Households with hard floors and short rugs want daily dust and the film of dirt removed without doing it themselves. They need a round robot vacuum with mop, which sweeps, vacuums and wipes in one pass under beds and sofas. It must find its way through a furnished home, stay off stairs, and work on days when the mop is left off. It meets dust, hair, crumbs and damp floors, indoors only.

The dock exists already. It gives 19 V DC through two sprung contacts, 86 mm apart across the robot and 57 mm behind its nose. They press upward at 5 to 8 mm above the floor. The dock also sends a 38 kHz infrared beam.

The maker is an appliance firm with its own toolroom, plastics, press and assembly shops. It buys from the usual suppliers of metal, rubber and textile parts, motors, cells, electronics and castings.

| Need | Target or limit |
|---|---|
| Volume | 150,000 a year |
| Gap under furniture | 70 mm |
| Turns on the spot between legs, mop fitted | 420 mm apart |
| Mass, empty | 3 kg at most |
| Run time at full suction, drawing 36 W | 1 h |
| Suction, sealed | at least 2,000 Pa |
| Travel speed | at least 0.25 m/s |
| Dust / water carried | at least 0.3 l / 100 ml |
| Floor left unswept in an inside corner | at most 25 mm |
| Door sills, square or ramped | 15 mm |
| Push on furniture before it reacts | at most 6 N |
| Emptying, rinsing, clearing hair | without tools |
| Safety | IEC 60335-2-2, IEC 62133-2 |

# The design

**What the brief asks of the machine**

Empty, I allow 2.5 kg. Water and a full bin add 0.25 kg, so the load is 27 N. The hardest drive case is a ramped sill, which I take at 20°: 27 × sin 20° = 9.2 N, or 4.6 N per wheel.

**1. Sixty millimetres, with nothing on top**

A scanning turret sees a room well, but even 15 mm of turret on a 60 mm body makes 75 mm, and the furniture gap is 70. I steer by wheel encoders and a gyroscope chip on the main board instead; the board's chips are not drawn. Five infrared boards look forward, one distance sensor looks right, and three sensors watch for stairs.

**2. The axle sits near the middle**

The two driven wheels stand 12 mm behind the centre of a 340 mm body, beside the bin. With the mop fitted, the farthest corner turns at 186 mm from the axle's middle, a 372 mm circle. An axle behind the bin, 105 mm back, would leave room for a wider bin, but the nose would then swing at 277 mm, a 554 mm circle, which fails 420.

A caster carries the front. The battery lies ahead of the roller: 200 g at 87 mm from the axle gives 0.17 N m, against about 0.15 N m from the water behind it.

**3. Bin behind the roller, lifted out upward**

A drawer at the tail would take the blower's place and would have to pass over the tank, 21 mm high. The bin therefore lifts out under a lid. Its front face slopes over the roller. The box holds 0.58 l; the slope takes 0.16 and the filters and lid wells about 0.06, leaving 0.36 l.

**4. Water outside the body**

Taking 100 ml from the bin would leave 0.26 l, under the limit. The tank is a crescent round the tail with a flat part under the body: about 72 ml in the arc and 39 in the flat, so 110 ml. Two hooks and a magnet pair hold it. A pump feeds three outlets over the pad, so wetting stops when the robot stops; a wick would go on wetting the floor at the dock.

**5. Wheels that follow the floor**

Each wheel hangs on an arm 51.6 mm long that drops 23°, or 20 mm at the axle. Rigid wheels would lift off when the belly rides on a sill. The spring gives about 0.65 N/mm × 20 mm × 20.2/51.4 = 5 N at the tyre. On flat floor the robot's weight holds the arm on its stop.

- Need: 4.6 N × 27 mm = 0.125 N m on the ramp.
- Motor and reducer: 2.6 mN m × 53.8 = 0.14 N m, about 0.10 after three meshes. The short-term peak is 0.3 N m, so the ramp is a short-term load.
- Bearings: with half the weight on one wheel, the inner bush carries 13.5 × 14.5/9 = 22 N, about 2 MPa on a 4 mm axle.

**6. A roller head that floats**

A roller fixed in the chassis would lose its height over the floor on rugs. Housing, motor, roller and guard swing together on two trunnions 35 mm ahead of the roller, which can fall 1.5 mm and rise 2.1 mm. Skids on the guard set the height. A soft boot joins the head to the fixed air path.

The motor gives 8 mN m × 5.8, about 0.04 N m after losses, or 2.2 N at the blade tips. Drag on rugs is to be tested.

**7. Reaching the corner**

A round body cannot enter a corner, so two side brushes sweep a radius of 87 mm. With the body against both walls, about 20 mm of the corner stays unswept. Each gearbox gives 1.1 mN m × 31.5, about 0.025 N m after losses, or 0.3 N at the tips. A current limit stops a brush caught in a fringe.

A screw would call for a tool whenever hair is cleared. Each brush therefore has a soft lip that snaps over a head on its spindle, 0.3 mm wider all round; a hexagon drives it.

**8. Pressure from a small blower**

The bought blower gives 2,300 Pa sealed at 26,000 rpm. Held at its full-flow speed of 16,000 rpm it would give 2,300 × (16/26)² = 870 Pa, so it must be free to speed up when blocked. Air runs through guard, throat, flap, bin, sieve, foam, pleated filter, duct, blower and exhaust foam to the vents in the tail.

**9. The whole side wall is the bumper**

A front half-shell would be lighter, but it would leave a moving joint in each flank, open to dirt. Instead the full ring floats 3 mm on one post at the nose and swings 1° about it. Two levers push it forward and break light gates when their noses have moved about 0.6 mm.

Each spring gives 0.24 N/mm × 9.5 mm = 2.3 N. Two at 24° make 4.2 N, about 5 N with friction.

**10. Four cells**

Four cells in series hold 14.4 V × 3.2 Ah = 46.1 Wh, which is 77 minutes at 36 W. Three would give 58. Four cells of 2.6 Ah cost less, but would give 62, with no reserve for ageing.

All current limits together make 5.95 A, behind a 7 A fuse. A 6 A main switch would have almost no margin, and the fuse could let it overheat in a fault. The switch is therefore rated for 10 A DC, and takes a cut-out of 19 × 13 mm in the deck.

**Leads and hoses**

Every lead ends in a plug on the main board. The wheel and roller leads have slack where they cross to moving parts. Two hoses come up with the bottom cover and are pushed on the pump through a rear hatch.

**How the pieces are made**

At 150,000 a year nearly every shaped piece earns a mould. Faces over 3 mm high generally get 0.6° of draft.

- Chassis, covers, deck, ring, housings: ABS, moulded. It welds, which joins bezel to ring and hinges to lid. The ring needs three slides, for front window, side window and vents.
- Bin and tank: clear grades of ABS, so that the filling shows. The tank is welded ultrasonically.
- Windows: polycarbonate, moulded and bonded inside the ring.
- Gears and brush spindles: acetal. Two slides form the neck of each spindle. The brush gear cases are PA6, because the spindles run directly in them.
- Motor pinions: brass, turned and hobbed.
- Axles, caster stem and roller pin: cold-headed steel, zinc plated.
- Charging plates: stamped brass, nickel plated. Springs: coiled from steel wire.
- Tyres and throat boot: TPE, moulded. Side brushes: TPU, moulded over their bristles.
- Roller blades, foams, felt, flap and mop cloth: die-cut.
- Bought: motors, blower, pump, battery, sensor modules, bearings, bushes, pleated filter, valves, magnets, plugs and screws.

**Order of assembly**

1. Fit the infrared boards, stair sensors, light gates, charging plates, pump, bumper levers and caster to the chassis.
2. Lay the roller head in its saddles and screw the cowl over it.
3. Lay in the wheel arms, screw on the hoods and hook the springs.
4. Fit brush gearboxes, distance sensor, duct, blower and main board; plug in the leads so far.
5. Lower the ring and screw its trim on from below.
6. Drop in the bin; plug in the finished deck's leads and screw it on from below.
7. Put in the battery and plug it in, close the bottom cover, connect the hoses and shut the hatch.
8. Add roller, guard, side brushes and tank.

The owner lifts out the bin, unclips the guard, draws out the roller and pulls off the side brushes and the tank by hand.

**Check against the brief**

- Volume: not shown yet; the main processes suit 150,000 a year, but mould cycles and assembly times have to be worked out for it.
- 70 mm gap: met, 60 mm.
- Turning between legs: met, 372 mm; only bristles reach farther.
- Mass: met by estimate, 2.5 kg; to be weighed.
- Run time: met by the pack's nominal capacity, 14.4 × 3.2 / 36 = 1.28 h, or 77 minutes; with cells aged to 80 % it is still 61. To be tested.
- Suction: 2,300 Pa at the blower; leakage to the floor is to be tested.
- Speed: met, 0.28 m/s at 100 rpm.
- Dust and water: met, 0.36 l and 110 ml.
- Corner: met, about 20 mm.
- Sills: missed for square edges, because the nose stands 9 mm above the floor. On ramps steeper than about 8.6° the nose touches before the caster can lift it, so those are missed too. Ahead of the caster the underside must slope up from the belly, at 7 mm, to above 15 mm at the nose, which moves the front stair sensor and raises the chassis edge, bumper trim and rubbing strip there; whether caster and wheels then climb, and the lower roller guard and tank get over the edge, has to be worked out. Ramped sills are still to be tested, for this and for grip.
- Push on furniture: about 5 N by estimate; to be tested.
- No tools: met for bin, roller, mop and side brushes; the brushes' hold on their spindles has to be tested. Missed for the caster, which does not come out. It must snap into the chassis, and its roller, now on a pressed axle, into the fork; sockets that hold both and still let them turn have to be worked out, and their hold tested.
- Dock: met for the contacts; each plate is 18 × 23 mm, 86 mm apart, 57 mm behind the nose, at 6.6 mm, within the 5 to 8. Homing on the 38 kHz beam, which the infrared boards receive, is to be tested.
- Mop left off: the tank pulls off whole and takes its weight from behind the axle; driving without it is to be tested.
- Finding its way, stairs and safety standards: to be tested.

Weak spots:

- After a blow on the flank, one lever swings the ring back with an estimated 150 N mm against about 120 of friction. This stays open: a ring that sticks can keep a light gate broken. The friction must be measured before release; if it comes near 150, the ring needs a smoother bearing on the top of the chassis wall, where its bezel rests, as stiffer springs would use up the 6 N.
- There is no battery door. A change means removing the tank, both side brushes, the hatch, the hoses and six cover screws.

The model that follows still has the old nose and caster fixings. Please do not release it until both are changed.

design.py (build123d, millimetres) builds the pieces and their assembly, and ends with product, the parts list, where each made piece names the folder of its shop programs. Its other words: bodies: what moves as one, the first standing still; joins: how the copies of a body hold; joints: a tree, each at 0 in the pose drawn; stops: copies that meet at the end of a range; couples: gears, screws, belts and cables; followers: pushed along until they touch; rolls: how it runs on the floor; springs: their two ends; cables: drawn only; order: each copy with the way it comes from, and how far; show: about six seconds of the product at work; along: threaded on before the wire is fixed; bends: pressed aside as the other moves; limbs: a latch, tab or flap that bends as part of its piece; yearly: how many are made in a year; spec: the ratings, loads, sizes and flows of such a product; drives: what moves each axis. Part 1 of 4:

FILE: design.py
"""Round robot vacuum with a clip-on mop tank. x is forward, y to its left, z up."""
import math

from build123d import *
from build123d.topology.shape_core import SkipClean


# Moulding and screws
WALL, THIN = 1.8, 1.6
DRAFT = 0.6  # degrees, on every face over 3 mm high
LEAN = math.tan(math.radians(DRAFT))
PILOT, CLEAR, BOSS = 2.3, 3.2, 6.4  # for 2.9 thread-forming screws
PILOT_S, CLEAR_S, BOSS_S = 1.75, 2.5, 5  # for 2.2 thread-forming screws
TIGHT, SEAT = 0.03, 0.08  # interference of captive pins, and of bushes and bearings, in their moulded seats

# Bumper ring
BODY_R, HEIGHT, RING_WALL = 170, 60, 2.2
TRIM_Z, RING_Z, TRIM_IN = 9, 11.7, 159
BEZEL_Z, BEZEL_SEAT, BEZEL_IN, BEZEL_OUT = 54.4, 56.5, 152, 168.8
TRIM_SCREW_R, TRIM_SEAT = 163.5, 10.7
TRIM_SCREWS = [11, 37, 64, 104.5, 135, 163.5, -170, -135, -104.5, -64, -37, -11]
TRAVEL, GUIDE_X, GUIDE_D = 3, 162, 3.8
WINDOW_Z, WINDOW_H, WINDOW_A = 35, 27, 60.5  # angle to the middle of each round end
EYE_A, EYE_Z, EYE_W, EYE_H = -80.5, 31, 20, 25
PANE, BEVEL, LEDGE = 1.8, 35, 1.2  # the panes are bonded inside the ring, behind bevelled openings
STRIP_A, STRIP_Z = 65, (12.2, 17)
VENT_Z, VENT_PITCH, VENT_STEP, VENT_COLUMNS, VENT_FACETS = 34.5, 3.5, 1.62, 51, 12
VENT_SIZES, DIMPLE_D, DIMPLE_DEPTH = [2.1, 2.1, 1.8, 1.4, 1.0], 1.5, 0.9  # from the middle row outward; the small ones are dimples

# Top
TOP_R, TOP_Z, TOP_UNDER = 160, 59.5, 57.2
SEAM_X, SEAM = 19, 0.6
KEYS_Y, KEYS_W = (63.5, 139.5), 8
KEY_Y, LAMP_Y, KEY_POST_Y, KEY_LEAD_Y = [71, 132], [77, 101.5, 126], [92, 111], 83.5  # a key at each end, and three lamps
PIPE_D, PIPE_L, PIPE_HEAD, PIPE_GRIP = 2, 6.4, (2.8, 0.5), 0.05
KEY_BOARD_Z, SMALL_BOARD_T, KEY_H = 50.4, 1.2, 2
DECK_R, DECK_Z, DECK_TOP = 149, 55, 56.8
HINGE_X, HINGE_Z, HINGE_Y, HINGE_W, LID_OPEN = 25.5, 55, [46, -83.5], 12, 104
HINGE_PIN, HINGE_STOP, FOOT_Z, MAGNET_AT = 3.6, 0.6, 56.05, (-135, 12)
PANEL_POSTS = [(62, 126), (62, -126), (136, 38), (136, -38), *[(HINGE_X, y + way * 13.5) for y in HINGE_Y for way in (1, -1)]]
PANEL_POST_Z = 52.6
BAY_X, BAY_Y, BAY_TOP, FINGER_X = (-79, 7), 100, 48, (-39, -16)
SWITCH_AT, SWITCH_Z = (-64, -110.5), 52

# Chassis and underside
CHASSIS_R, FLOOR_Z, FLOOR_TOP = 157, 12, 14
COVER_R, COVER_Z, COVER_T, REAR_Z, REAR_X = 155.5, 7, 2.2, 8.6, -52
DISH_R, DISH_Z = 45, 10
COVER_SCREWS = [(47.5, 0), (66, 111), (66, -111), (-53, 134), (-53, -134), (-106, -89)]
COVER_SEAT, HATCH_SCREW, HATCH_TONGUES = 12.8, (-107, 88), (6, 22)
HATCH = [(-170, 22), (-112, 1), (-89, 77), (-100.5, 81.5), (-100.8, 91), (-104.5, 94.5), (-109.5, 94.5), (-113, 91), (-113.5, 86.5), (-140, 92), (-170, 60)]
LABEL, REAR_STEP = (57, 91, -56.5, 56.5), [(-54, 113.5), (-84, 106.5), (-85, 101), (-130, 91), (-130, 160), (-54, 160)]
DECK_POSTS, DECK_POST_Z = [(102, 24), (102, -24), (62, 97), (62, -97), (-92, 108), (-92, -108)], 46.5
TABS = [0, 50, 120, 150, -150, -120, -50]  # reach over the trim
CLIFFS, CLIFF_L, CLIFF_W = [(147.8, 0), (159, 76), (159, -76)], 24, 8  # radius, angle
PLATE_AT, PLATE_L, PLATE_W, PLATE_T, PLATE_Z = (115, 43), 18, 23, 0.4, 6.6
PEDESTAL_L, PEDESTAL_W = 23, 28  # of the chassis; it carries the plate through a window of the cover
TAB_W, TAB_FOLD = 6, 3
CASTER_X, CASTER_WELL, CASTER_TRAIL, CASTER_R, CASTER_ROOF, STEM_TOP = 116, 39, 7, 10, 26.5, 33.5
BATTERY_X, BATTERY_Y, BATTERY_Z, PACK = (56, 94.6), 69, (10.7, 29.7), (37.5, 137)  # the pocket, and the sleeved pack
BOARD_Z, BOARD_T, BUZZER_AT = 39, 1.6, (125, 29)
BOARD_POSTS = [(70, 44), (70, -44), (128, 9), (128, -9)]
IR_ANGLES, IR_R, IR_Z, IR_W, IR_H = [0, 30, 60, -30, -60], 153.9, 28, 22, 18
IR_ROW, IR_SIDE, FIN_Y, FIN_R = 7, 6.9, 3.8, 162.4  # sender and receiver stand either side of two fins, the dock's receiver between them
LEVER_A, LEVER_R, LEVER_L, LEVER_Z, LEVER_SEAT = 24, 146, 36, 17, 130
HEEL_L, HEEL_W = 28, 3  # from the lever's pivot
GATE_R, GATE_Y, GATE_PEGS, FLAG_GAP, RING_SWING = 137.5, 9.8, 6, 0.45, 1  # the flag's way to the beam; degrees that the ring swings about its post

# Gear trains, all in line from the motor: module, then (pinion, wheel) of each stage
WHEEL_TRAIN = 0.6, [(12, 44), (12, 44), (12, 48)]
BRUSH_TRAIN = 0.6, [(12, 36), (12, 36), (12, 42)]
ROLLER_TRAIN = 0.8, [(12, 39), (14, 25)]
SHIFT, BACKLASH = 0.3, 0.07  # pinions shifted out, wheels in; backlash off each gear
LEVELS = [2.1, 5.5, 8.9]  # underside of each wheel above the motor's face
CASE_SPLIT, CASE_ROOM, CASE_T, EAR_TOP = 10.8, 13, 14.6, 12.4
PIN_L, PIN_Z = 12, (0.7, 1.9)  # the two gear pins, shut in between blind seats
CAN_D, CAN_SCREW = 24.4, 8.5

# Wheel modules
AXLE_X, TYRE_R, TYRE_W, TRACK, RIM_R, TREADS = -12, 27, 20, 240, 23, 18
ARM_Y, ARM_TILT, ARM_DROP = 131, 4.5, 23
ARM_EARS = [(-9, -14), (36, -19.2), (67.5, 11.5)]
SLEEVE_D, STUB_D, LUG_H, LUG_W, LUG_HOLE, SPRING_D = 27.5, 8, 20.6, 5, 1.8, 6
LUG_LEAN = ARM_DROP / 2  # forward, so that the spring stays level over the hood through the drop
WELL_X, WELL_Y, HOOD_ROOF = (-42, 57), (108.8, 146.4), 46.2
HOOD_LUGS, HOOD_LUG_T, ANCHOR_X = [(-47.5, 116), (15, 103.5), (62.5, 134)], 2.6, -28
LIFT_PITCH, LIFT_Y, LIFT_PRESSED, FINGER_A, FINGER_L, FINGER_W = 6.5, 130.4, 9, 55, 22.6, 3  # the arm's finger meets the switch at the end of its drop

# Side brushes
BRUSH_AT, BRUSH_R, BRUSH_PHASE, HUB_R, ARM_R = (85, 107), 87, 17, 14, 42
BRUSH_BOX_A, BRUSH_BOX_Z = -52, 30.8
BRUSH_EARS, BRUSH_EAR_Z = [(64, 0), (19.5, 18.2), (19.5, -18.2)], 8.8
HUB_TOP, HEX_Z, HEX_R, BRUSH_SEAT, BRUSH_NECK = 10.3, 7.3, 3.7, 6.2, 3.8  # the brush's lip snaps round the spindle's neck

# Roller, in a head that swings about two trunnions ahead of it and rides on the floor
ROLLER_X, ROLLER_Z, ROLLER_R, ROLLER_Y, ROLLER_PHASE = 7, 17, 17.8, (-79, 59.8), 45  # the floor bends blades and bristles by 0.7
CORE_R, CHEVRON, SLOT_FLOOR = 10, 8, 9.6
CORE_BORE, SQUARE, SQUARE_L, LEAD_IN, TUFT_D, TUFT_DEPTH, TUFT_PITCH = 6, 5.6, 5.4, 0.6, 2, 3, 3.4
TUNNEL_R, TUNNEL_WALL, TUNNEL_Y = 19.4, 1.7, (-80.5, 66)
GUARD_X, GUARD_Y, GUARD_Z, MOUTH_X, BAR, RAMP_X, SKID_Y = (-30, 35), 93, 2.4, (-11, 25), 25, 16, [-81.3, 66.1, 79.5]
LATCH_X, LATCH_Y = (-26, -20), [(34, 1), (-49, -1)]
LATCH_TOP, LATCH_GAP, TONGUE_Y = 19, 4.4, [44, -74]
FLANGE_Z, FLANGE_TOP, FLANGE_END, HEAD_PLAY = 10, 11.6, -21, 1.1
HEAD_X, HEAD_Y, TRUNNION, HEAD_DROP, HEAD_RISE = 42, [-58, 16], 4, 2.5, 3.5  # drop and rise in degrees
COWL_X, COWL_LEDGE, COWL_R, COWL_Z, HOUSING_SCREW, REAR_SEAT = -33.2, 20.2, 23.8, 18.3, (-29.5, 0), 9.5
COWL_LUGS, COWL_SEAT = [(HEAD_X + 6.5, y) for y in HEAD_Y], 20
DRIVE_A, DRIVE_SPLIT, DRIVE_BEARING, MOTOR_PAD = 27.5, 12.4, (-4, 1), 2.2
DRIVE_SCREWS = [(-17.5, 13.6), (13.5, 43.8)]  # x, z
DRIVE_EARS = [(-15.5, 0), (11, 19.3), (48, 10.5)]
THROAT_Y, THROAT_X, THROAT_W = -7, (-12.3, 1), (72, 46)
SLANT, SLANT_Z, SEAL_GAP, NECK = 0.75, 42.75, 2.2, -3.4  # the cowl's flat: slope, height at x = 0; the bin's face over it, the head's neck under it
BOOT_RIM, BOOT_WEB = 1, 0.6

# Bin and air path
BIN_X, BIN_Y, BIN_Z, BIN_WALL = (-77, 6.6), 97.5, (14, 54.4), 2
CLIP_X, CLIP_W, CLIP_Z = -47, 8, 42.6
FILTER_Y, FILTER_W, FILTER_Z, FILTER_X, FILTER_T = -30, 84, (16, 54), -72.1, 14.6
SEAL_T = 3.5  # foam, squeezed by 30 %
FAN_AT, FAN_Z, DUCT_Z, DUCT_ROOF = (-119, -28), 27.7, 20, 24
FAN_EARS = [(9, 33), (-5, -34)]
DUCT_LUGS = [(-86.5, -75.5), (-86.5, 15.5), (-143.5, -43)]
EXHAUST_A, EXHAUST_W = 167, 44

# Water
TANK_R, TANK_W, TANK_A, TANK_TOP = 181.75, 16.5, 56, 21  # middle line, width, angle to each end
PAD_T, TANK_Z, TANK_SPLIT, TANK_FLAT, TANK_FRONT, WET_X = 2, 1.7, 3.4, 8.2, -56, -107  # the tank presses the pad on the floor by 0.3
TAPE_W, TAPE_L, TAPE_T, TAPE_SEAT = 12, 80, 0.8, 0.5
TAPES = [(-63.5, -84), (-63.5, 0), (-63.5, 84), (-95, -100), (-95, 100), (-170, 0)]  # three hold the pad's leading edge
TANK_MAGNET, MAGNET_BAY, DIRECTOR, FLASH_TRAP = (-120, -8), 19, 0.55, 0.2
HOOK_X, HOOK_Y, HOOK_W, HOOK_SLIDE = -72, 122, 6, 10.4
DRIP_X, DRIP_Y, PORT_AT = -76, [-46, 0, 46], (-101, 16)
FILL_D, TETHER_Y, AIR_VENT_A = 9, 14, 168
PUMP_AT, PUMP_PITCH, PUMP_Z, BARB_X = (-116, 56.5), 22, 18.5, -88
PUMP_PORT = 3.5, -12, 10.5


# ---- Outlines and features that the pieces share

def polar(r, angle):
    return r * math.cos(math.radians(angle)), r * math.sin(math.radians(angle))


def poly(points, r=0):
    """A polygon with its corners rounded by r; a third number rounds that corner alone."""
    face = Face(Wire.make_polygon([(x, y, 0) for x, y, *_ in points]))
    for x, y, radius in (point for point in points if point[2:]):
        face = face.fillet_2d(radius, [face.vertices().sort_by_distance((x, y, 0))[0]])
    return face.fillet_2d(r, face.vertices()) if r else face


def rect(x0, x1, y0, y1, r=0):
    return poly([(x0, y0), (x1, y0), (x1, y1), (x0, y1)], r)


def disc(d, x=0, y=0):
    return Pos(x, y) * Face(Wire.make_circle(d / 2))


def path(*points):
    """A closed outline of lines; a point in a list of its own is the middle of an arc."""
    edges, here, through = [], points[0], None
    for point in (*points[1:], points[0]):
        if isinstance(point, list):
            through = point[0]
            continue
        edges.append(Edge.make_three_point_arc(here, through, point) if through else Edge.make_line(here, point))
        here, through = point, None
    return Face(Wire(edges))


def belt(*circles):
    """The outline drawn tight round circles (x, y, r), which are given anticlockwise."""
    ways = [math.degrees(math.atan2(b[1] - a[1], b[0] - a[0]) - math.acos((a[2] - b[2]) / math.dist(a[:2], b[:2])))
            for a, b in zip(circles, circles[1:] + circles[:1])]
    points = []
    for (x, y, r), start, end in zip(circles, ways[-1:] + ways, ways):
        rim = [tuple(Vector(x, y) + Vector(polar(r, start + (end - start) % 360 * k / 2)))[:2] for k in range(3)]
        points += [rim[0], [rim[1]], rim[2]]
    return path(*points)


def slot(a, b, width):
    return belt((*a, width / 2), (*b, width / 2))


def prism(outline, z0, z1, draft=None):
    """The outline, true to size at z0, drawn to z1 and narrowing by the draft."""
    draft = DRAFT * (abs(z1 - z0) > 3.01) if draft is None else draft
    solids = []
    for face in outline.faces():
        solid = Solid.extrude(Pos(Z=z0) * face, (0, 0, z1 - z0))
        if draft:
            sides = [f for f in solid.faces() if abs(f.normal_at().Z) < 0.5]
            solid = solid.draft(sides, Plane((0, 0, z0), z_dir=(0, 0, z1 - z0)), draft)
        solids.append(solid)
    return solids[0] if len(solids) == 1 else Compound(solids)


def lathe(section, start=0, end=360):
    """A section in (r, z), turned about Z."""
    return Rot(Z=start) * Solid.revolve(Plane.XZ * section, end - start, Axis.Z)


def along_y(section, y0, y1):
    """A section in (x, z), drawn along Y."""
    return Solid.extrude(Pos(Y=y0) * (Plane.XZ * section), (0, y1 - y0, 0))


def along_x(section, x0, x1):
    """A section in (y, z), drawn along X."""
    return Solid.extrude(Pos(X=x0) * (Plane.YZ * section), (x1 - x0, 0, 0))


def rounds(points, d, z0, z1, draft=None):
    one = prism(disc(d), z0, z1, draft)
    return [Pos(*point) * one for point in points]


def both(*solids):
    return [*solids, *(solid.mirror(Plane.XZ) for solid in solids)]


def pair(*points):
    return [(x, side * y) for side in (1, -1) for x, y in points]


def pad(outline, z0, z1, draft=None):
    add(prism(outline, z0, z1, draft))


def cut(*solids):
    add(list(solids), mode=Mode.SUBTRACT)


def pocket(outline, z0, z1, draft=None):
    cut(prism(outline, z0, z1, draft))


def bosses(points, d, z0, z1, draft=None):
    add(rounds(points, d, z0, z1, draft))


def holes(points, d, z0, z1, draft=0):
    cut(*rounds(points, d, z0, z1, draft))


def seats(points, d, z0, z1, lead=0.3):
    """Plain bores with a lead-in at z0."""
    bore = lathe(poly([(0, z0), (d / 2 + lead, z0), (d / 2, z0 + math.copysign(lead, z1 - z0)), (d / 2, z1), (0, z1)]))
    cut(*[Pos(*point) * bore for point in points])


def mirrored(part):
    with BuildPart() as other:
        add(part)
        mirror(about=Plane.XZ, mode=Mode.REPLACE)
    return other.part


def stations(train):
    """Where the shafts of a train lie, from the motor's."""
    module, stages = train
    return [module * sum(map(sum, stages[:k])) / 2 for k in range(len(stages) + 1)]


def ring_r(z):
    """The side ring's outside radius: it narrows downward by its draft."""
    return BODY_R - (HEIGHT - z) * LEAN


def slant_z(x, lift=0):
    return SLANT_Z + SLANT * x + lift * math.hypot(1, SLANT)


def slant_plane(lift=0):
    return Plane((0, THROAT_Y, slant_z(0, lift)), x_dir=(1, 0, SLANT), z_dir=(-SLANT, 0, 1))


# ---- Places that follow from the sizes
O = [(0, 0)]
FLIP = Rot(180, 0, 0)
ARM_L, BRUSH_L, DRIVE_L = (stations(train)[-1] for train in (WHEEL_TRAIN, BRUSH_TRAIN, ROLLER_TRAIN))
PIVOT_X, PIVOT_Z = AXLE_X + polar(ARM_L, ARM_TILT)[0], TYRE_R + polar(ARM_L, ARM_TILT)[1]
HOOD_TOP, SPRING_Y, SPRING_Z = HOOD_ROOF + THIN, ARM_Y + CASE_SPLIT - 1.5, PIVOT_Z + polar(LUG_H, LUG_LEAN)[0]
REAR_IN = REAR_Z + COVER_T
VENT_FIELD, VENT_BORDERS = [VENT_Z + way * 4.5 * VENT_PITCH for way in (-1, 1)], [180 + (k - VENT_COLUMNS / 2) * VENT_STEP for k in range(VENT_COLUMNS + 1)]
FINGER_LEAN = math.radians(90 - FINGER_A - ARM_DROP)  # with the wheel down
LIFT_X = PIVOT_X + (HOOD_TOP + 1.3 - PIVOT_Z) * math.tan(FINGER_LEAN) - FINGER_W / 2 / math.cos(FINGER_LEAN) - 6.13  # the pressed lever stands 6.13 off the switch's holes
HEX_TURN = -180 - BRUSH_BOX_A - BRUSH_PHASE  # of a brush against its gearbox
WALL_SENSOR_X = (WELL_Y[1] + WALL) / math.tan(math.radians(-EYE_A))
ROLLER_MID, ROLLER_HALF = sum(ROLLER_Y) / 2, (ROLLER_Y[1] - ROLLER_Y[0]) / 2
STRETCH, RAMP = math.hypot(1, SLANT), (COVER_Z - 0.2 - GUARD_Z) / (GUARD_X[1] - RAMP_X)
DRIVE_FRAME = Plane((ROLLER_X + polar(DRIVE_L, DRIVE_A)[0], TUNNEL_Y[1], ROLLER_Z + polar(DRIVE_L, DRIVE_A)[1]),
                    x_dir=(-polar(1, DRIVE_A)[0], 0, -polar(1, DRIVE_A)[1]), z_dir=(0, 1, 0)).location


def arm_frame(side):
    """On the wheel motor's face: X toward the axle, Z outboard. side is 1 on the left, -1 on the right."""
    x, z = polar(1, ARM_TILT)
    return Plane((PIVOT_X, side * ARM_Y, PIVOT_Z), x_dir=(-x, 0, -z), z_dir=(0, side, 0)).location


def brush_frame(side):
    """On the brush motor's face: X toward the spindle, Z down."""
    x, y = polar(BRUSH_L, BRUSH_BOX_A)
    return Plane((BRUSH_AT[0] + x, side * (BRUSH_AT[1] + y), BRUSH_BOX_Z), x_dir=(-x, -side * y, 0), z_dir=(0, 0, -1)).location


def lever_frame(side):
    """Outward along the bumper lever's nose, at its mid height."""
    return Pos(Z=LEVER_Z) * Rot(Z=side * LEVER_A) * Rot(90 - 90 * side, 0, 0)


def lug_back(z, drop=0):
    """Where the rear face of the wheel spring's lug stands at a height."""
    lean = math.radians(LUG_LEAN - drop)
    return PIVOT_X + (z - PIVOT_Z) * math.tan(lean) - LUG_W / 2 / math.cos(lean)


def cliff_frames():
    return [Rot(Z=angle) * Pos(r, 0) for r, angle in CLIFFS]


def spot(frame, x=0, y=0, z=0):
    return tuple((frame * Pos(x, y, z)).position)


def cliff_outline(grow=0):
    return slot((0, (CLIFF_W - CLIFF_L) / 2), (0, (CLIFF_L - CLIFF_W) / 2), CLIFF_W + 2 * grow)


# ---- Bumper ring

def ring_band(inner, outer, z0, z1, start=0, end=360):
    """A band that follows the ring's wall, between two offsets from its outside."""
    return lathe(poly([(ring_r(z0) + inner, z0), (ring_r(z0) + outer, z0), (ring_r(z1) + outer, z1), (ring_r(z1) + inner, z1)]), start, end)


def vents(k):
    """Diameter, angle and height of each hole or dimple of a column. All lie along X, the pull of their slide."""
    inward = min(k, VENT_COLUMNS - 1 - k)
    fade = 1 + 0.2 * inward if inward < 3 else VENT_SIZES[0]
    return [(min(VENT_SIZES[abs(row)], fade), VENT_BORDERS[k] + VENT_STEP / 2, VENT_Z + row * VENT_PITCH) for row in range(-4, 5)]


def vent(d, angle, z):
    x, y = polar(ring_r(z), angle)
    outline = poly([polar(0.51 * d, 360 * (k + 0.5) / VENT_FACETS) for k in range(VENT_FACETS)])  # in facets, within 0.02 of round
    return along_x(Pos(y, z) * outline, x - 2, x + (RING_WALL + 3 if d > DIMPLE_D else DIMPLE_DEPTH))


def vent_field(first, last):
    """The room between two borders of the columns."""
    return prism(rect(-BODY_R, -100, *[polar(ring_r(VENT_Z), VENT_BORDERS[k])[1] for k in (last, first)]), *VENT_FIELD, 0)


def vent_column(k):
    with BuildPart() as column:
        add(ring_band(-RING_WALL, 0, RING_Z, BEZEL_Z, 135, 225) & vent_field(k, k + 1))
        cut(*[vent(*place) for place in vents(k)])
    return column.part


def front_opening(grow, bevel=0):
    wall = ring_r(WINDOW_Z) - RING_WALL
    edge = lambda r, way: (r, way * (WINDOW_H / 2 + grow + (r - wall) * math.tan(math.radians(bevel))))
    inner, outer = wall - (1 if bevel else 3), BODY_R + 1
    band = lathe(poly([edge(inner, -1), edge(outer, -1), edge(outer, 1), edge(inner, 1)]), -WINDOW_A, WINDOW_A)
    end = Rot(Z=WINDOW_A) * Solid.revolve(Plane.XZ * poly([edge(inner, -1), edge(outer, -1), (outer, 0), (inner, 0)]), 180, Axis.X)
    return Pos(Z=WINDOW_Z) * band.fuse(*both(end))


def eye_opening(grow, bevel=0):
    wall, rise, inside = ring_r(EYE_Z) - RING_WALL, (EYE_H - EYE_W) / 2, 1 if bevel else 3
    outline = slot((0, -rise), (0, rise), EYE_W + 2 * (grow - inside * math.tan(math.radians(bevel))))
    return Rot(Z=EYE_A) * Pos(Z=EYE_Z) * (Plane.YZ * prism(outline, wall - inside, BODY_R + 1, -bevel))


def pane_band():
    return ring_band(-RING_WALL - PANE, -RING_WALL, RING_Z, BEZEL_Z, -120, 120)


def plain_ring():
    foot = ring_r(RING_Z)
    with BuildPart() as ring:
        add(lathe(poly([(foot - RING_WALL, RING_Z), (foot, RING_Z), (ring_r(HEIGHT - 0.7), HEIGHT - 0.7), (BODY_R - 0.2, HEIGHT - 0.25), (BODY_R - 0.6, HEIGHT), (BEZEL_OUT + 0.1, HEIGHT), (BEZEL_OUT + 0.05, BEZEL_SEAT),
                        (ring_r(BEZEL_SEAT) - RING_WALL, BEZEL_SEAT)])))
        lug = prism(belt((TRIM_SCREW_R, 0, BOSS_S / 2), (foot - RING_WALL - 0.2, 0, 1.4)), RING_Z, 18.5)
        add([Rot(Z=angle) * lug for angle in TRIM_SCREWS])
        holes([polar(TRIM_SCREW_R, angle) for angle in TRIM_SCREWS], PILOT_S, RING_Z, 19)
        cut(front_opening(0, BEVEL), eye_opening(0, BEVEL))
        cut(ring_band(-0.6, 1, *STRIP_Z, -STRIP_A, STRIP_A))  # seat of the rubbing strip
    return ring.part


def make_side_ring():
    with SkipClean():  # each column keeps faces of its own
        columns = [vent_column(k) for k in range(VENT_COLUMNS)]
    with BuildPart() as ring:
        add(plain_ring())
        cut(vent_field(0, VENT_COLUMNS))
        with SkipClean():
            add(ring.part.fuse(*columns, glue=True), clean=False, mode=Mode.REPLACE)
    return ring.part


def make_bezel():
    top = BEZEL_Z + WALL
    with BuildPart() as bezel:  # welded into the ring's rebate
        add(lathe(path((BEZEL_IN, BEZEL_Z), (163.5, BEZEL_Z), (167, BEZEL_SEAT), (BEZEL_OUT - 0.05, BEZEL_SEAT), (BEZEL_OUT, HEIGHT - 0.2), (168.2, HEIGHT - 0.2),
                       [(165.2, 57.3)], (161.5, top), (BEZEL_IN, top))))
    return bezel.part


def make_trim():
    outer = ring_r(RING_Z)
    screws = [polar(TRIM_SCREW_R, angle) for angle in TRIM_SCREWS]
    with BuildPart() as trim:
        add(lathe(poly([(TRIM_IN, TRIM_Z), (outer - 0.6, TRIM_Z), (outer, TRIM_Z + 0.6), (outer, RING_Z), (TRIM_IN, RING_Z)])))
        holes(screws, 4.8, TRIM_Z, TRIM_SEAT)
        holes(screws, CLEAR_S, TRIM_Z, RING_Z)
        pocket(slot((GUIDE_X + 0.2, 0), (GUIDE_X + TRAVEL + 0.3, 0), GUIDE_D + 0.4), TRIM_Z, RING_Z)  # only its rear end meets the guide post
        cut(*[frame * prism(rect(-8, 7.4, -17, 17, 5), TRIM_Z, RING_Z) for frame in cliff_frames()[1:]])
    return trim.part


def make_rubbing_strip():
    low, high = STRIP_Z
    seat, proud = ring_r(low), ring_r(low) + 2.4
    with BuildPart() as strip:
        add(lathe(poly([(seat - 0.6, low), (proud, low, 1), (proud - 0.4, high, 1.6), (ring_r(high) - 0.6, high)]), 0.05 - STRIP_A, STRIP_A - 0.05))
    return strip.part


def make_front_window():
    with BuildPart() as pane:
        add(front_opening(LEDGE) & pane_band())
    return pane.part


def make_side_window():
    with BuildPart() as pane:
        add(eye_opening(LEDGE) & pane_band())
    return pane.part


# ---- Top

def keys_outline(grow=0):
    return slot((SEAM_X, KEYS_Y[0] + KEYS_W / 2), (SEAM_X, KEYS_Y[1] - KEYS_W / 2), KEYS_W + 2 * grow)


def top_disc():
    return lathe(poly([(0, TOP_UNDER), (TOP_R, TOP_UNDER), (TOP_R, TOP_Z, 0.7), (0, TOP_Z)]))


def make_top_panel():
    with BuildPart() as panel:
        add(top_disc())
        pocket(rect(-200, SEAM_X + SEAM / 2, -200, 200), TOP_UNDER, TOP_Z)
        pocket(keys_outline(0.4), TOP_UNDER, TOP_Z)
        add(lathe(rect(144.5, 145.7, DECK_TOP, TOP_UNDER), -76, 76))  # bears on the deck
        bosses(PANEL_POSTS, 4.6, TOP_UNDER, PANEL_POST_Z)
        holes(PANEL_POSTS, PILOT_S, PANEL_POST_Z, TOP_UNDER + 0.8)
        add([prism(rect(SEAM_X + SEAM / 2, HINGE_X - 2.6, y - HINGE_W / 2, y + HINGE_W / 2), TOP_UNDER, HINGE_Z + HINGE_STOP) for y in HINGE_Y])  # stop the open lid
        add([prism(rect(HINGE_X - 1.4, HINGE_X + 1.4, y + way * 7.9 - 1.2, y + way * 7.9 + 1.2), TOP_UNDER, HINGE_Z + HINGE_PIN / 2 + 0.15)
             for y in HINGE_Y for way in (1, -1)])  # close the hinge pins' saddles
    return panel.part


def make_lid():
    edge, undercut = SEAM_X - SEAM / 2, 1.3
    with BuildPart() as lid:
        add(top_disc())
        cut(along_y(poly([(edge, TOP_Z), (edge, TOP_Z - 0.7), (edge - undercut, TOP_UNDER), (200, TOP_UNDER), (200, TOP_Z)]), -200, 200))
        pocket(keys_outline(0.4), TOP_Z, TOP_Z - 0.7)
        pocket(keys_outline(0.4), TOP_Z - 0.7, TOP_UNDER, -45)  # clears the control strip as it swings
        add(lathe(rect(144.5, 145.7, DECK_TOP, TOP_UNDER), 100, 260))  # rests on the deck
        add([prism(rect(0, 15, y + side * (HINGE_W / 2 + 0.6) - 0.5, y + side * (HINGE_W / 2 + 0.6) + 0.5), TOP_UNDER, FOOT_Z + 0.2)
             for y in HINGE_Y for side in (1, -1)])  # locate the hinges for welding
        holes([MAGNET_AT], 12.3, TOP_UNDER, TOP_UNDER + 0.5)  # takes the magnet's steel disc flush
    return lid.part


def make_lid_hinge():
    inner, outer, hub, lid, foot = 8.2, 12.6, 2, TOP_UNDER - HINGE_Z, FOOT_Z - HINGE_Z
    opened = lambda x, z: spot(Rot(Z=LID_OPEN), x, z)[:2]  # a point, given where it stands when the lid is open
    flat = lambda r: opened(-math.sqrt(r ** 2 - HINGE_STOP ** 2), HINGE_STOP)  # this side of the spoke meets the stop
    neck = path((-26, lid), (-26, foot), (-16, foot), polar(outer, 190), [polar(outer, 235)], polar(outer, 277), opened(-9.3, -3.6), opened(-5.5, -3.6),
                opened(*polar(hub, -73)), [opened(0, hub)], flat(hub), flat(inner), [polar(inner, 230)], (-inner, 0), (-inner, lid))
    with BuildPart() as hinge:  # a gooseneck; Z is the hinge's axis
        for side in (1, -1):
            pad(neck, 0, side * HINGE_W / 2, 0.55)
            bosses(O, HINGE_PIN, side * HINGE_W / 2, side * (HINGE_W / 2 + 3))
    return hinge.part


def make_control_strip():
    under, posts, lamps = HEIGHT - THIN, [(SEAM_X, y) for y in KEY_POST_Y], [(SEAM_X, y) for y in LAMP_Y]
    with BuildPart() as strip:  # each end is a key, which bends over the 18 from its post: 0.4 at the plunger strains it 0.3 %
        pad(keys_outline(), under, HEIGHT)
        chamfer(strip.edges().group_by(Axis.Z)[-1], 0.5)
        bosses(posts, 5.6, under, DECK_TOP)
        bosses(posts, 4.2, DECK_TOP, KEY_BOARD_Z + SMALL_BOARD_T + 0.1)
        holes(posts, PILOT_S, KEY_BOARD_Z, under)
        bosses([(SEAM_X, y) for y in KEY_Y], 2.2, under, KEY_BOARD_Z + SMALL_BOARD_T + KEY_H + 0.2)  # plungers
        holes(lamps, PIPE_D - PIPE_GRIP, under, HEIGHT)
        holes(lamps, PIPE_HEAD[0] + 0.1, HEIGHT - PIPE_HEAD[1], HEIGHT)
    return strip.part


def bay_outline(grow=0):
    return rect(BAY_X[0] - 0.4 - grow, BAY_X[1] + grow, -BAY_Y - 0.4 - grow, BAY_Y + 0.4 + grow, 1.5 + grow)


def make_deck():
    sx, sy = SWITCH_AT
    posts = [(SEAM_X, y) for y in KEY_POST_Y]
    with BuildPart() as deck:
        pad(disc(2 * DECK_R), DECK_Z, DECK_TOP)
        add([lathe(rect(DECK_R - WALL, DECK_R, DECK_Z - 3, DECK_Z), *arc) for arc in ((-55, 55), (110, 250))])
        pad(bay_outline(THIN), DECK_Z, BAY_TOP)
        add(both(prism(rect(FINGER_X[0] - THIN, FINGER_X[1] + THIN, BAY_Y, BAY_Y + 6.8, 1), DECK_Z, BAY_TOP)))
        pad(rect(sx - 13.5, sx + 13.5, sy - 9.7, sy + 9.7, 5), DECK_Z, SWITCH_Z - THIN)
        bosses(DECK_POSTS, BOSS, DECK_Z, DECK_POST_Z)
        bosses(PANEL_POSTS, 8, DECK_Z, PANEL_POST_Z - THIN)
        bosses(posts, 7.4, DECK_Z, KEY_BOARD_Z + SMALL_BOARD_T)
        add([prism(rect(HINGE_X - 3.8, HINGE_X + 3.8, y - 12.5, y + 12.5), DECK_Z, PANEL_POST_Z - THIN) for y in HINGE_Y])
        add(both(prism(rect(LIFT_X - 1, LIFT_X + 4, LIFT_Y - 0.8, LIFT_Y + 0.8), DECK_Z, HOOD_TOP + 6)))  # keep the lift switches on their pegs
        bosses([MAGNET_AT], 13, DECK_Z, DECK_TOP - 3.9)
        holes([MAGNET_AT], 10.1, DECK_TOP - 3.9, DECK_TOP - 0.9)
        pocket(bay_outline(), DECK_TOP, BAY_TOP)
        cut(*both(prism(rect(*FINGER_X, BAY_Y - 2, BAY_Y + 5.3, 1), DECK_TOP, BAY_TOP + THIN)))
        cut(*[prism(rect(BAY_X[0] - 1.2, BAY_X[0] + 1, y - 2, y + 2), DECK_TOP, DECK_Z) for y in (-43, 0, 43)])
        pocket(rect(sx - 12, sx + 12, sy - 8.2, sy + 8.2, 3.5), DECK_TOP, SWITCH_Z)
        pocket(rect(sx - 9.5, sx + 9.5, sy - 6.5, sy + 6.5), SWITCH_Z, SWITCH_Z - THIN)  # cut-out of a 21 x 15 rocker switch
        holes(DECK_POSTS, PILOT, DECK_POST_Z, DECK_Z)
        holes([BUZZER_AT], 6, DECK_TOP, DECK_Z)  # its sound leaves under the top panel, by the seam
        holes(PANEL_POSTS, 5, DECK_TOP, PANEL_POST_Z, DRAFT)
        holes(PANEL_POSTS, CLEAR_S, PANEL_POST_Z, BAY_TOP)
        holes(posts, 4.5, DECK_TOP, KEY_BOARD_Z, DRAFT)
        holes([(SEAM_X, y) for y in KEY_Y + LAMP_Y], 4, DECK_TOP, DECK_Z)
        for y in HINGE_Y:
            pocket(rect(9, 32.5, y - HINGE_W / 2 - 0.4, y + HINGE_W / 2 + 0.4), DECK_TOP, PANEL_POST_Z - THIN)
            pocket(rect(BAY_X[1] - 1, 15.5, y - HINGE_W / 2 - 1.5, y + HINGE_W / 2 + 1.5), DECK_TOP, FOOT_Z - 0.3)
            cut(along_y(slot((HINGE_X, HINGE_Z), (HINGE_X, HEIGHT), HINGE_PIN + 0.25), y - HINGE_W / 2 - 3.4, y + HINGE_W / 2 + 3.4))  # saddles
        pocket(rect(BAY_X[0] - 4, BAY_X[0] + 1, FILTER_Y - 39.4, FILTER_Y + 39.4), BAY_TOP, BAY_TOP + WALL)  # for the duct's lip
    return deck.part


# ---- Underside

def belly(lift):
    """All that lies above the bottom cover's skin, or above a face so much higher."""
    edge = COVER_R - lift
    body = lathe(poly([(0, COVER_Z + lift), (140, COVER_Z + lift), (edge, 10.2 + 0.75 * lift), (edge, FLOOR_Z), (0, FLOOR_Z)]))
    rear = along_y(poly([(-200, 0), (REAR_X + 6, 0), (REAR_X + 6, COVER_Z + lift), (REAR_X, REAR_Z + lift), (-200, REAR_Z + lift)]), -200, 200)
    dish = lathe(path((0, 0), (DISH_R + 3, 0), (DISH_R + 3, 5.8 + lift), [(DISH_R - 8, DISH_Z - 1 + lift)], (DISH_R - 21, DISH_Z + lift), (0, DISH_Z + lift)))
    return body.cut(rear).cut(*both(Pos(*BRUSH_AT) * dish))


def screw_wells(points):
    bosses(points, 10.4, REAR_Z + 1.5, COVER_SEAT + 1.5)
    holes(points, 7.4, COVER_Z - 1, COVER_SEAT, DRAFT)
    holes(points, CLEAR, COVER_SEAT, FLOOR_TOP + 1)


def wheel_opening():
    front = AXLE_X + TYRE_R + 7
    return poly([(WELL_X[0], WELL_Y[0]), (front, WELL_Y[0]), (front, ARM_Y - 1), (PIVOT_X + 2.5, ARM_Y - 1), (PIVOT_X + 2.5, WELL_Y[1]), (WELL_X[0], WELL_Y[1])], 1.5)


def guard_outline(grow=0):
    return rect(GUARD_X[0] - grow, GUARD_X[1] + grow, -GUARD_Y - grow, GUARD_Y + grow, max(1 + grow, 0.5))


def pedestal_outline(grow=0):
    return Pos(*PLATE_AT) * rect(-PEDESTAL_L / 2 - grow, PEDESTAL_L / 2 + grow, -PEDESTAL_W / 2 - grow, PEDESTAL_W / 2 + grow, 2.5 + grow)


def manifold_outline(grow):
    first, last = DRIP_Y[0], DRIP_Y[-1]
    return poly([(DRIP_X + grow, first - grow), (DRIP_X + grow, last + grow), (BARB_X - grow, last + grow), (BARB_X - grow, last - grow),
                 (DRIP_X - grow, last - grow), (DRIP_X - grow, first - grow)], 0.8 * grow)


def make_bottom_cover():
    px, py = PLATE_AT
    inside, drips = COVER_Z + COVER_T, [(DRIP_X, y) for y in DRIP_Y]
    with BuildPart() as cover:
        add(belly(0))
        cut(belly(COVER_T))
        add(rounds([p for p in COVER_SCREWS if abs(p[1]) < 100 or p[0] < 0], 10.4, inside - 0.1, REAR_Z + 1.5))
        bosses([(CASTER_X, 0)], CASTER_WELL + 3.4, inside, FLOOR_Z)
        holes([(CASTER_X, 0)], CASTER_WELL + 0.2, COVER_Z, FLOOR_Z, DRAFT)
        bosses([TANK_MAGNET], 13, REAR_IN, FLOOR_Z)
        holes([TANK_MAGNET], 10.1, FLOOR_Z, REAR_Z + 0.8)
        add(both(Pos(*BRUSH_AT) * lathe(poly([(HUB_R + 1.2, DISH_Z + 0.2), (HUB_R + 1.4, TRIM_Z), (HUB_R + 3, TRIM_Z), (HUB_R + 4, DISH_Z + 0.2)]))))
        holes(pair(BRUSH_AT), 17, DISH_Z, FLOOR_Z)
        screw_wells(COVER_SCREWS)
        seat = poly([(px - 15, py - 17.5, 4), (px + 12, py - 18, 20), (px + 35, py - 25), (px + 35, py + 27), (px + 3, py + 17.5, 20), (px - 15, py + 17.5, 4)])  # flares toward the rim
        cut(*both(prism(seat, COVER_Z, COVER_Z + 0.8), prism(pedestal_outline(0.4), COVER_Z, inside + 0.5)))
        pocket(rect(*LABEL, 1), COVER_Z, COVER_Z + 0.3)  # takes the rating label
        cut(*both(prism(poly(REAR_STEP), REAR_Z, REAR_Z + 0.4)))
        cut(*[frame * prism(cliff_outline(2), COVER_Z, FLOOR_Z + 1) for frame in cliff_frames()[1:]])
        pocket(rect(140.5, 165, -15.5, 15.5, 5), COVER_Z, FLOOR_Z + 1)  # the notch round the front cliff sensor
        holes([polar(COVER_R + 2, angle) for angle in TRIM_SCREWS], 11, COVER_Z, FLOOR_Z + 1, DRAFT)  # scallops at the trim's screws
        pocket(guard_outline(HEAD_PLAY), COVER_Z, FLOOR_Z)
        pocket(rect(GUARD_X[0] - 4.5, GUARD_X[0], *TUNNEL_Y, 1), COVER_Z, inside)  # room for a fingertip behind the guard
        cut(*both(prism(wheel_opening(), COVER_Z, FLOOR_Z + 1, -DRAFT)))
        cut(*both(*[prism(rect(HOOK_X + a, HOOK_X + b, HOOK_Y - HOOK_W / 2 - 0.3, HOOK_Y + HOOK_W / 2 + 0.3), REAR_Z, REAR_Z + 3)
                    for a, b in ((-HOOK_SLIDE - 0.4, 2.7), (9.8, 14))]))  # the tank's hooks enter the first, their barbs drop into the second
        cut(*[Pos(*drip) * lathe(poly([(0, REAR_Z), (4.5, REAR_Z), (4, REAR_Z + 0.7), (1.2, REAR_Z + 0.7), (1.2, FLOOR_Z), (0, FLOOR_Z)])) for drip in drips])
        pad(manifold_outline(4.6) - manifold_outline(3.55), REAR_IN, REAR_IN + 0.8)  # locates the manifold for welding
        holes([PORT_AT], 8, REAR_Z, FLOOR_Z)
        holes([PORT_AT], 10, REAR_Z, REAR_Z + 0.8)
        pocket(poly(HATCH, 2), COVER_Z, FLOOR_Z + 1, -DRAFT)
    return cover.part


def hatch_edge():
    """The edge with the tongues, about which the hatch swings down."""
    (ax, ay), (bx, by) = HATCH[:2]
    return Pos(bx, by) * Rot(Z=math.degrees(math.atan2(ay - by, ax - bx)))


def make_hatch():
    edge = hatch_edge()
    inside = REAR_IN
    with BuildPart() as hatch:  # the hoses are pushed on the pump through its opening
        add(belly(0))
        cut(belly(COVER_T))
        add(prism(Face(poly(HATCH, 2).outer_wire().offset_2d(-0.3)), COVER_Z, FLOOR_Z + 1, -DRAFT), mode=Mode.INTERSECT)
        add([edge * prism(rect(x, x + 8, -3, -0.15), inside - 0.2, inside + 1.2) for x in HATCH_TONGUES])
        add([edge * prism(rect(x, x + 8, -0.15, 3), inside + 0.1, inside + 1.2) for x in HATCH_TONGUES])  # tongues over the cover
        screw_wells([HATCH_SCREW])
    return hatch.part


def plate_tab(folded):
    """The section of a tab: bent up through its slot, then folded inward over the pedestal's floor."""
    t, x, top = PLATE_T, PLATE_L / 2 - 1.5 * PLATE_T, PLATE_T + COVER_T
    turn = lambda z, r, angle: (x + polar(r, angle)[0], z + polar(r, angle)[1])
    end = top - t + 0.75 * math.pi * t + TAB_FOLD
    tip = [(x + 2 * t, top - t), [turn(top - t, 2 * t, 45)], (x, top + t), (x - TAB_FOLD, top + t), (x - TAB_FOLD, top), (x, top), [turn(top - t, t, 45)], (x + t, top - t)]
    return path((x - 0.8, 0), (x, 0), [turn(2 * t, 2 * t, -45)], (x + 2 * t, 2 * t), *(tip if folded else [(x + 2 * t, end), (x + t, end)]),
                (x + t, 2 * t), [turn(2 * t, t, -45)], (x, t), (x - 0.8, t))


def charging_plate(folded):
    half = PLATE_L / 2
    with BuildPart() as plate:  # the lead is soldered to the rear tab from above, before the main board goes in
        pad(rect(-half, half, -PLATE_W / 2, PLATE_W / 2, 1.5), 0, PLATE_T)
        cut(*[prism(rect(way * half - 1.4, way * half + 1.4, -4, 4), 0, PLATE_T) for way in (1, -1)])
        add([Rot(Z=turn) * along_y(plate_tab(folded), -TAB_W / 2, TAB_W / 2) for turn in (0, 180)])
    return plate.part


def make_charging_plate():
    return charging_plate(folded=True)

# ---- Mop tank

def crescent(half, z0, z1, r):
    """The tank's arc with its round ends: half its width, and the radius of its top edges."""
    side = lambda mid, way: [(mid + way * half, z0), (mid + way * (half - (z1 - z0) * LEAN), z1, r)]
    arc = lathe(poly(side(TANK_R, 1) + side(TANK_R, -1)[::-1]), 180 - TANK_A, 180 + TANK_A)
    end = Rot(Z=180 + TANK_A) * Pos(TANK_R, 0) * lathe(poly([(0, z0), *side(0, 1), (0, z1)]), 0, 180)
    return arc.fuse(*both(end))


def tank_flat(inset=0):
    """The flat part, which slides under the body."""
    ex, ey = polar(TANK_R, 180 - TANK_A)
    side = [(TANK_FRONT - inset, HOOK_Y + 6 - inset), (HOOK_X - 4 - inset / 2, HOOK_Y + 8 - inset), (ex + 5 - inset, ey + 2 - inset), (-200, ey + 2 - inset)]
    return poly([(x, -y) for x, y in side[::-1]] + side)


def tank_outline(grow=0):
    r, half, a = TANK_R, TANK_W / 2 + grow, 180 - TANK_A
    nose = tuple(Vector(polar(r, a)) + Vector(polar(half, 25)))[:2]
    tip = tuple(Vector(polar(r, a)) + Vector(polar(half, 75)))[:2]
    left = [(TANK_FRONT + grow, HOOK_Y + 6 + grow), (HOOK_X - 4 + grow, HOOK_Y + 8 + grow), nose, [tip], polar(r + half, a)]
    right = [[(p[0][0], -p[0][1])] if isinstance(p, list) else (p[0], -p[1]) for p in left[::-1]]
    return path(*left, [(-r - half, 0)], *right)


def wet_outline(grow):
    """Of the water in the flat part; a bay keeps the magnet dry."""
    bay = slot(TANK_MAGNET, (WET_X + 10, TANK_MAGNET[1]), MAGNET_BAY - 2 * grow)
    return rect(-200, WET_X + grow, -200, 200) - bay + slot((WET_X - 10, PORT_AT[1]), PORT_AT, 10 + 2 * grow)


def make_tank_shell():
    inner, roof = TANK_R - TANK_W / 2, TANK_FLAT - WALL
    dry = (tank_flat(THIN) & disc(2 * inner - 1)) - wet_outline(THIN) - [disc(11, DRIP_X, y) for y in DRIP_Y] - [rect(-200, 0, y - 0.6, y + 0.6) for y in (-92, -23, 69)]
    arm = REAR_IN + 0.1
    hook = poly([(0, roof), (2.5, roof), (2.5, arm), (9.7, arm), (10.4, arm - 0.55), (11, arm - 0.55), (12.5, arm + 0.4), (12.5, arm + 1.3), (0.2, arm + 1.3)])  # both ramps let go
    with BuildPart() as shell:
        add(crescent(TANK_W / 2, TANK_SPLIT, TANK_TOP, 3.5))
        pad(tank_flat() & disc(2 * TANK_R), TANK_SPLIT, TANK_FLAT)
        cut(crescent(TANK_W / 2 - WALL, TANK_SPLIT, TANK_TOP - WALL, 3.5 - WALL))
        pocket(wet_outline(0) & disc(2 * inner + 6), TANK_SPLIT, roof)
        pocket(dry, TANK_SPLIT, roof)
        cut(*both(prism(rect(HOOK_X + 2.5, HOOK_X + 13, HOOK_Y - HOOK_W / 2 - 0.5, HOOK_Y + HOOK_W / 2 + 0.5), roof, TANK_FLAT)))  # windows under the hooks
        add(both(along_y(Pos(HOOK_X, 0) * hook, HOOK_Y - HOOK_W / 2, HOOK_Y + HOOK_W / 2)))
        bosses(pair((TANK_FRONT - 4, 100)), 6, TANK_FLAT, REAR_Z, 45)  # three pads bear on the cover; the magnet under the third holds the tail up, and the coupling shut
        bosses([TANK_MAGNET], 15, TANK_FLAT, REAR_Z, 45)
        bosses([TANK_MAGNET], 12.6, roof, REAR_Z - 4)
        holes([TANK_MAGNET], 10.1, REAR_Z - 4, REAR_Z - 1)
        holes([(DRIP_X, y) for y in DRIP_Y], 8, TANK_SPLIT, TANK_FLAT, DRAFT)
        bosses([PORT_AT], 7.6, roof, TANK_SPLIT + 0.7)  # a dip tube, so that the pump empties the tank
        holes([PORT_AT], 5, roof, TANK_FLAT)
        holes([PORT_AT], 3, TANK_SPLIT, roof)
        holes([(-TANK_R, 0)], FILL_D, TANK_TOP - 3, TANK_TOP)
        holes([(1 - TANK_R, TETHER_Y), polar(TANK_R - 2, AIR_VENT_A)], 3, TANK_TOP - 3, TANK_TOP)
    return shell.part


def director(seam, face, way):
    """A 60 degree energy director along the middle of a seam, in a flash trap that it fills when the horn melts it. seam gives the seam's outline, grown by so much."""
    tip, floor = 0.03, face - way * FLASH_TRAP
    foot, crest = tip + DIRECTOR * math.tan(math.radians(30)), floor + way * DIRECTOR
    trap = (foot + tip) * DIRECTOR / FLASH_TRAP / 2
    pocket(seam(trap) - seam(-trap), face, floor)
    add(prism(seam(foot), floor, crest, 30).cut(prism(seam(-foot), floor, crest, -30)))


def tank_seam(grow):
    """The middle of the wall round the water."""
    half, a = TANK_W / 2 - WALL / 2 + grow, 180 - TANK_A
    tip = tuple(Vector(polar(TANK_R, a)) + Vector(polar(half, a - 90)))[:2]
    arc = path(polar(TANK_R + half, a), [(-TANK_R - half, 0)], polar(TANK_R + half, -a), [(tip[0], -tip[1])], polar(TANK_R - half, -a), [(half - TANK_R, 0)], polar(TANK_R - half, a), [tip])
    return arc + (wet_outline(THIN / 2 + grow) & disc(2 * TANK_R))


def tank_floor(welded):
    with BuildPart() as floor:  # welded ultrasonically to the shell's rims
        pad(tank_outline(0.6), TANK_Z, TANK_SPLIT)
        bosses([(DRIP_X, y) for y in DRIP_Y], 7.7, TANK_SPLIT, TANK_SPLIT + 1.5)  # locate it in the shell
        holes([(DRIP_X, y) for y in DRIP_Y], 5.6, TANK_Z, TANK_SPLIT + 1.5)
        cut(*[prism(Pos(x, y) * tape_outline(0.3), TANK_Z, TANK_Z + TAPE_SEAT) for x, y in TAPES])
        if not welded:
            director(tank_seam, TANK_SPLIT, 1)
    return floor.part


def make_tank_floor():
    return tank_floor(welded=True)


def tape_outline(grow=0):
    return rect(-TAPE_W / 2 - grow, TAPE_W / 2 + grow, -TAPE_L / 2 - grow, TAPE_L / 2 + grow, 2 + grow)


def make_fill_plug():
    cap = path((6.5, -13), (6.5, 15), [(5, 18.5)], (1.5, 20), (-0.5, 20), [(-4, 18.5)], (-5.5, 15), (-5.5, -11), [(-4.8, -13.5)], (-3, -15), (-3, -17), [(1.5, -21.5)], (6, -17))
    with BuildPart() as plug:  # its tongue is lifted; the stud tethers it
        pad(cap, 0, 2)
        fillet(plug.edges().group_by(Axis.Z)[-1], 0.5)
        for at, r in (((0, 0), FILL_D / 2 + 0.3), ((1, TETHER_Y), 1.7)):  # each is squeezed in its hole, and has a bead under the wall
            add(Pos(*at) * lathe(poly([(0, 0), (r, 0), (r, -WALL), (r + 0.3, -WALL - 0.5), (r - 0.6, -4.5), (0, -4.5)])))
        holes(O, FILL_D - 3.5, -4.5, 0, DRAFT)
        pocket(disc(11, 0.5, 0) - disc(9.6, 0.5, 0), 2, 1.6)
        holes([(1, TETHER_Y)], 2, 2, 1)
    return plug.part


def make_mop_pad():
    with BuildPart() as cloth:
        pad(tank_outline(2.2), 0, PAD_T)
    return cloth.part


# ---- Side brush

def make_side_brush():
    arm = along_y(path((HUB_R - 4, 6.4), [(28, 4.6)], (ARM_R - 0.5, 1.7), (ARM_R - 0.5, 4.9), [(28, 7.1)], (HUB_R - 4, 8.9)), -3, 3)
    with BuildPart() as brush:
        add(lathe(path((3.1, 3), (6, 3), [(11.3, 4.8)], (HUB_R, 8.4), (HUB_R, 9.5), (7, 9.5), (7, HUB_TOP), (0, HUB_TOP), (0, BRUSH_SEAT), (3.1, BRUSH_SEAT)), 60, 420))
        add([Rot(Z=120 * k) * arm for k in range(3)])
        cut(lathe(poly([(6, HUB_TOP), (6.1, 5.4), (9.5, 6.2), (12, 8.6), (12.1, HUB_TOP)]), 60, 420))
        pocket(poly([polar(HEX_R + 0.05, 60 * k) for k in range(6)]), HUB_TOP, HEX_Z, 0)
        holes(O, BRUSH_NECK + 0.2, BRUSH_SEAT, HEX_Z)
        cut(*[Rot(Z=120 * k) * make_bristle_tuft() for k in range(3)])  # moulded over the tufts' roots
    return brush.part


def make_bristle_tuft():
    strands, fan, split = 11, 10, ARM_R + 7
    outline = [(ARM_R - 4, -1.8), (ARM_R, -1.8)]
    for k in range(strands):
        low, high = (fan * (2 * (k + part) / strands - 1) for part in (0.12, 0.88))
        outline += [(BRUSH_R - k % 2 - abs(low) / 10, low), (BRUSH_R - k % 2 - abs(high) / 10, high)]
        if k < strands - 1:
            outline.append((split, 2.9 * (2 * (k + 1) / strands - 1)))
    side = path((ARM_R - 4, 3.3), [(ARM_R + 8, 1.2)], (ARM_R + 24, 0), (BRUSH_R, 0), (BRUSH_R, 1.2), (ARM_R + 24, 1.2), [(ARM_R + 8, 2.4)], (ARM_R - 4, 4.5))
    with BuildPart() as tuft:  # drawn as the floor bends it: it leaves the arm at 10 degrees, and free it would end 5 lower
        pad(poly(outline + [(ARM_R, 1.8), (ARM_R - 4, 1.8)]), 0, 6, 0)
        add(along_y(side, -fan, fan), mode=Mode.INTERSECT)
    return tuft.part



def well_outline(grow=0):
    return rect(WELL_X[0] - grow, WELL_X[1] + grow, WELL_Y[0] - grow, WELL_Y[1] + grow, 2 + grow)


def hood_lugs(width, z0, z1):
    """Each runs from its screw into the wall of the wheel's well."""
    return [prism(slot((x, y), (min(max(x, WELL_X[0]), WELL_X[1]), max(y, WELL_Y[0])), width), z0, z1) for x, y in HOOD_LUGS]


def trunnion_seats():
    """Round seats for the wheel arm in the inner and the outer wall of its well."""
    return [along_y(disc(d + 0.4, PIVOT_X, PIVOT_Z), y - 3, y + 3) for d, y in ((SLEEVE_D, WELL_Y[0]), (STUB_D, WELL_Y[1]))]


def duct_outline(grow=0):
    fx, fy = FAN_AT
    back, r = BAY_X[0] - 2.4, 22 + grow
    left, right = FILTER_Y + 37.5 + grow, FILTER_Y - 37.5 - grow
    front = back + (2.2 if grow else 4)
    return path((front, right), (front, left), (back - 9, left), (fx - 0.3 * r, fy + 0.954 * r), [(fx - r, fy)], (fx - 0.3 * r, fy - 0.954 * r), (back - 9, right))


def pump_ears():
    return [(PUMP_AT[0] + way * PUMP_PITCH / 2, PUMP_AT[1]) for way in (1, -1)]


def lead_notch():
    """In the wall of the battery's pocket."""
    return prism(rect(72, 81, -BATTERY_Y - 4, 1 - BATTERY_Y), FLOOR_Z, BATTERY_Z[1] - 2)
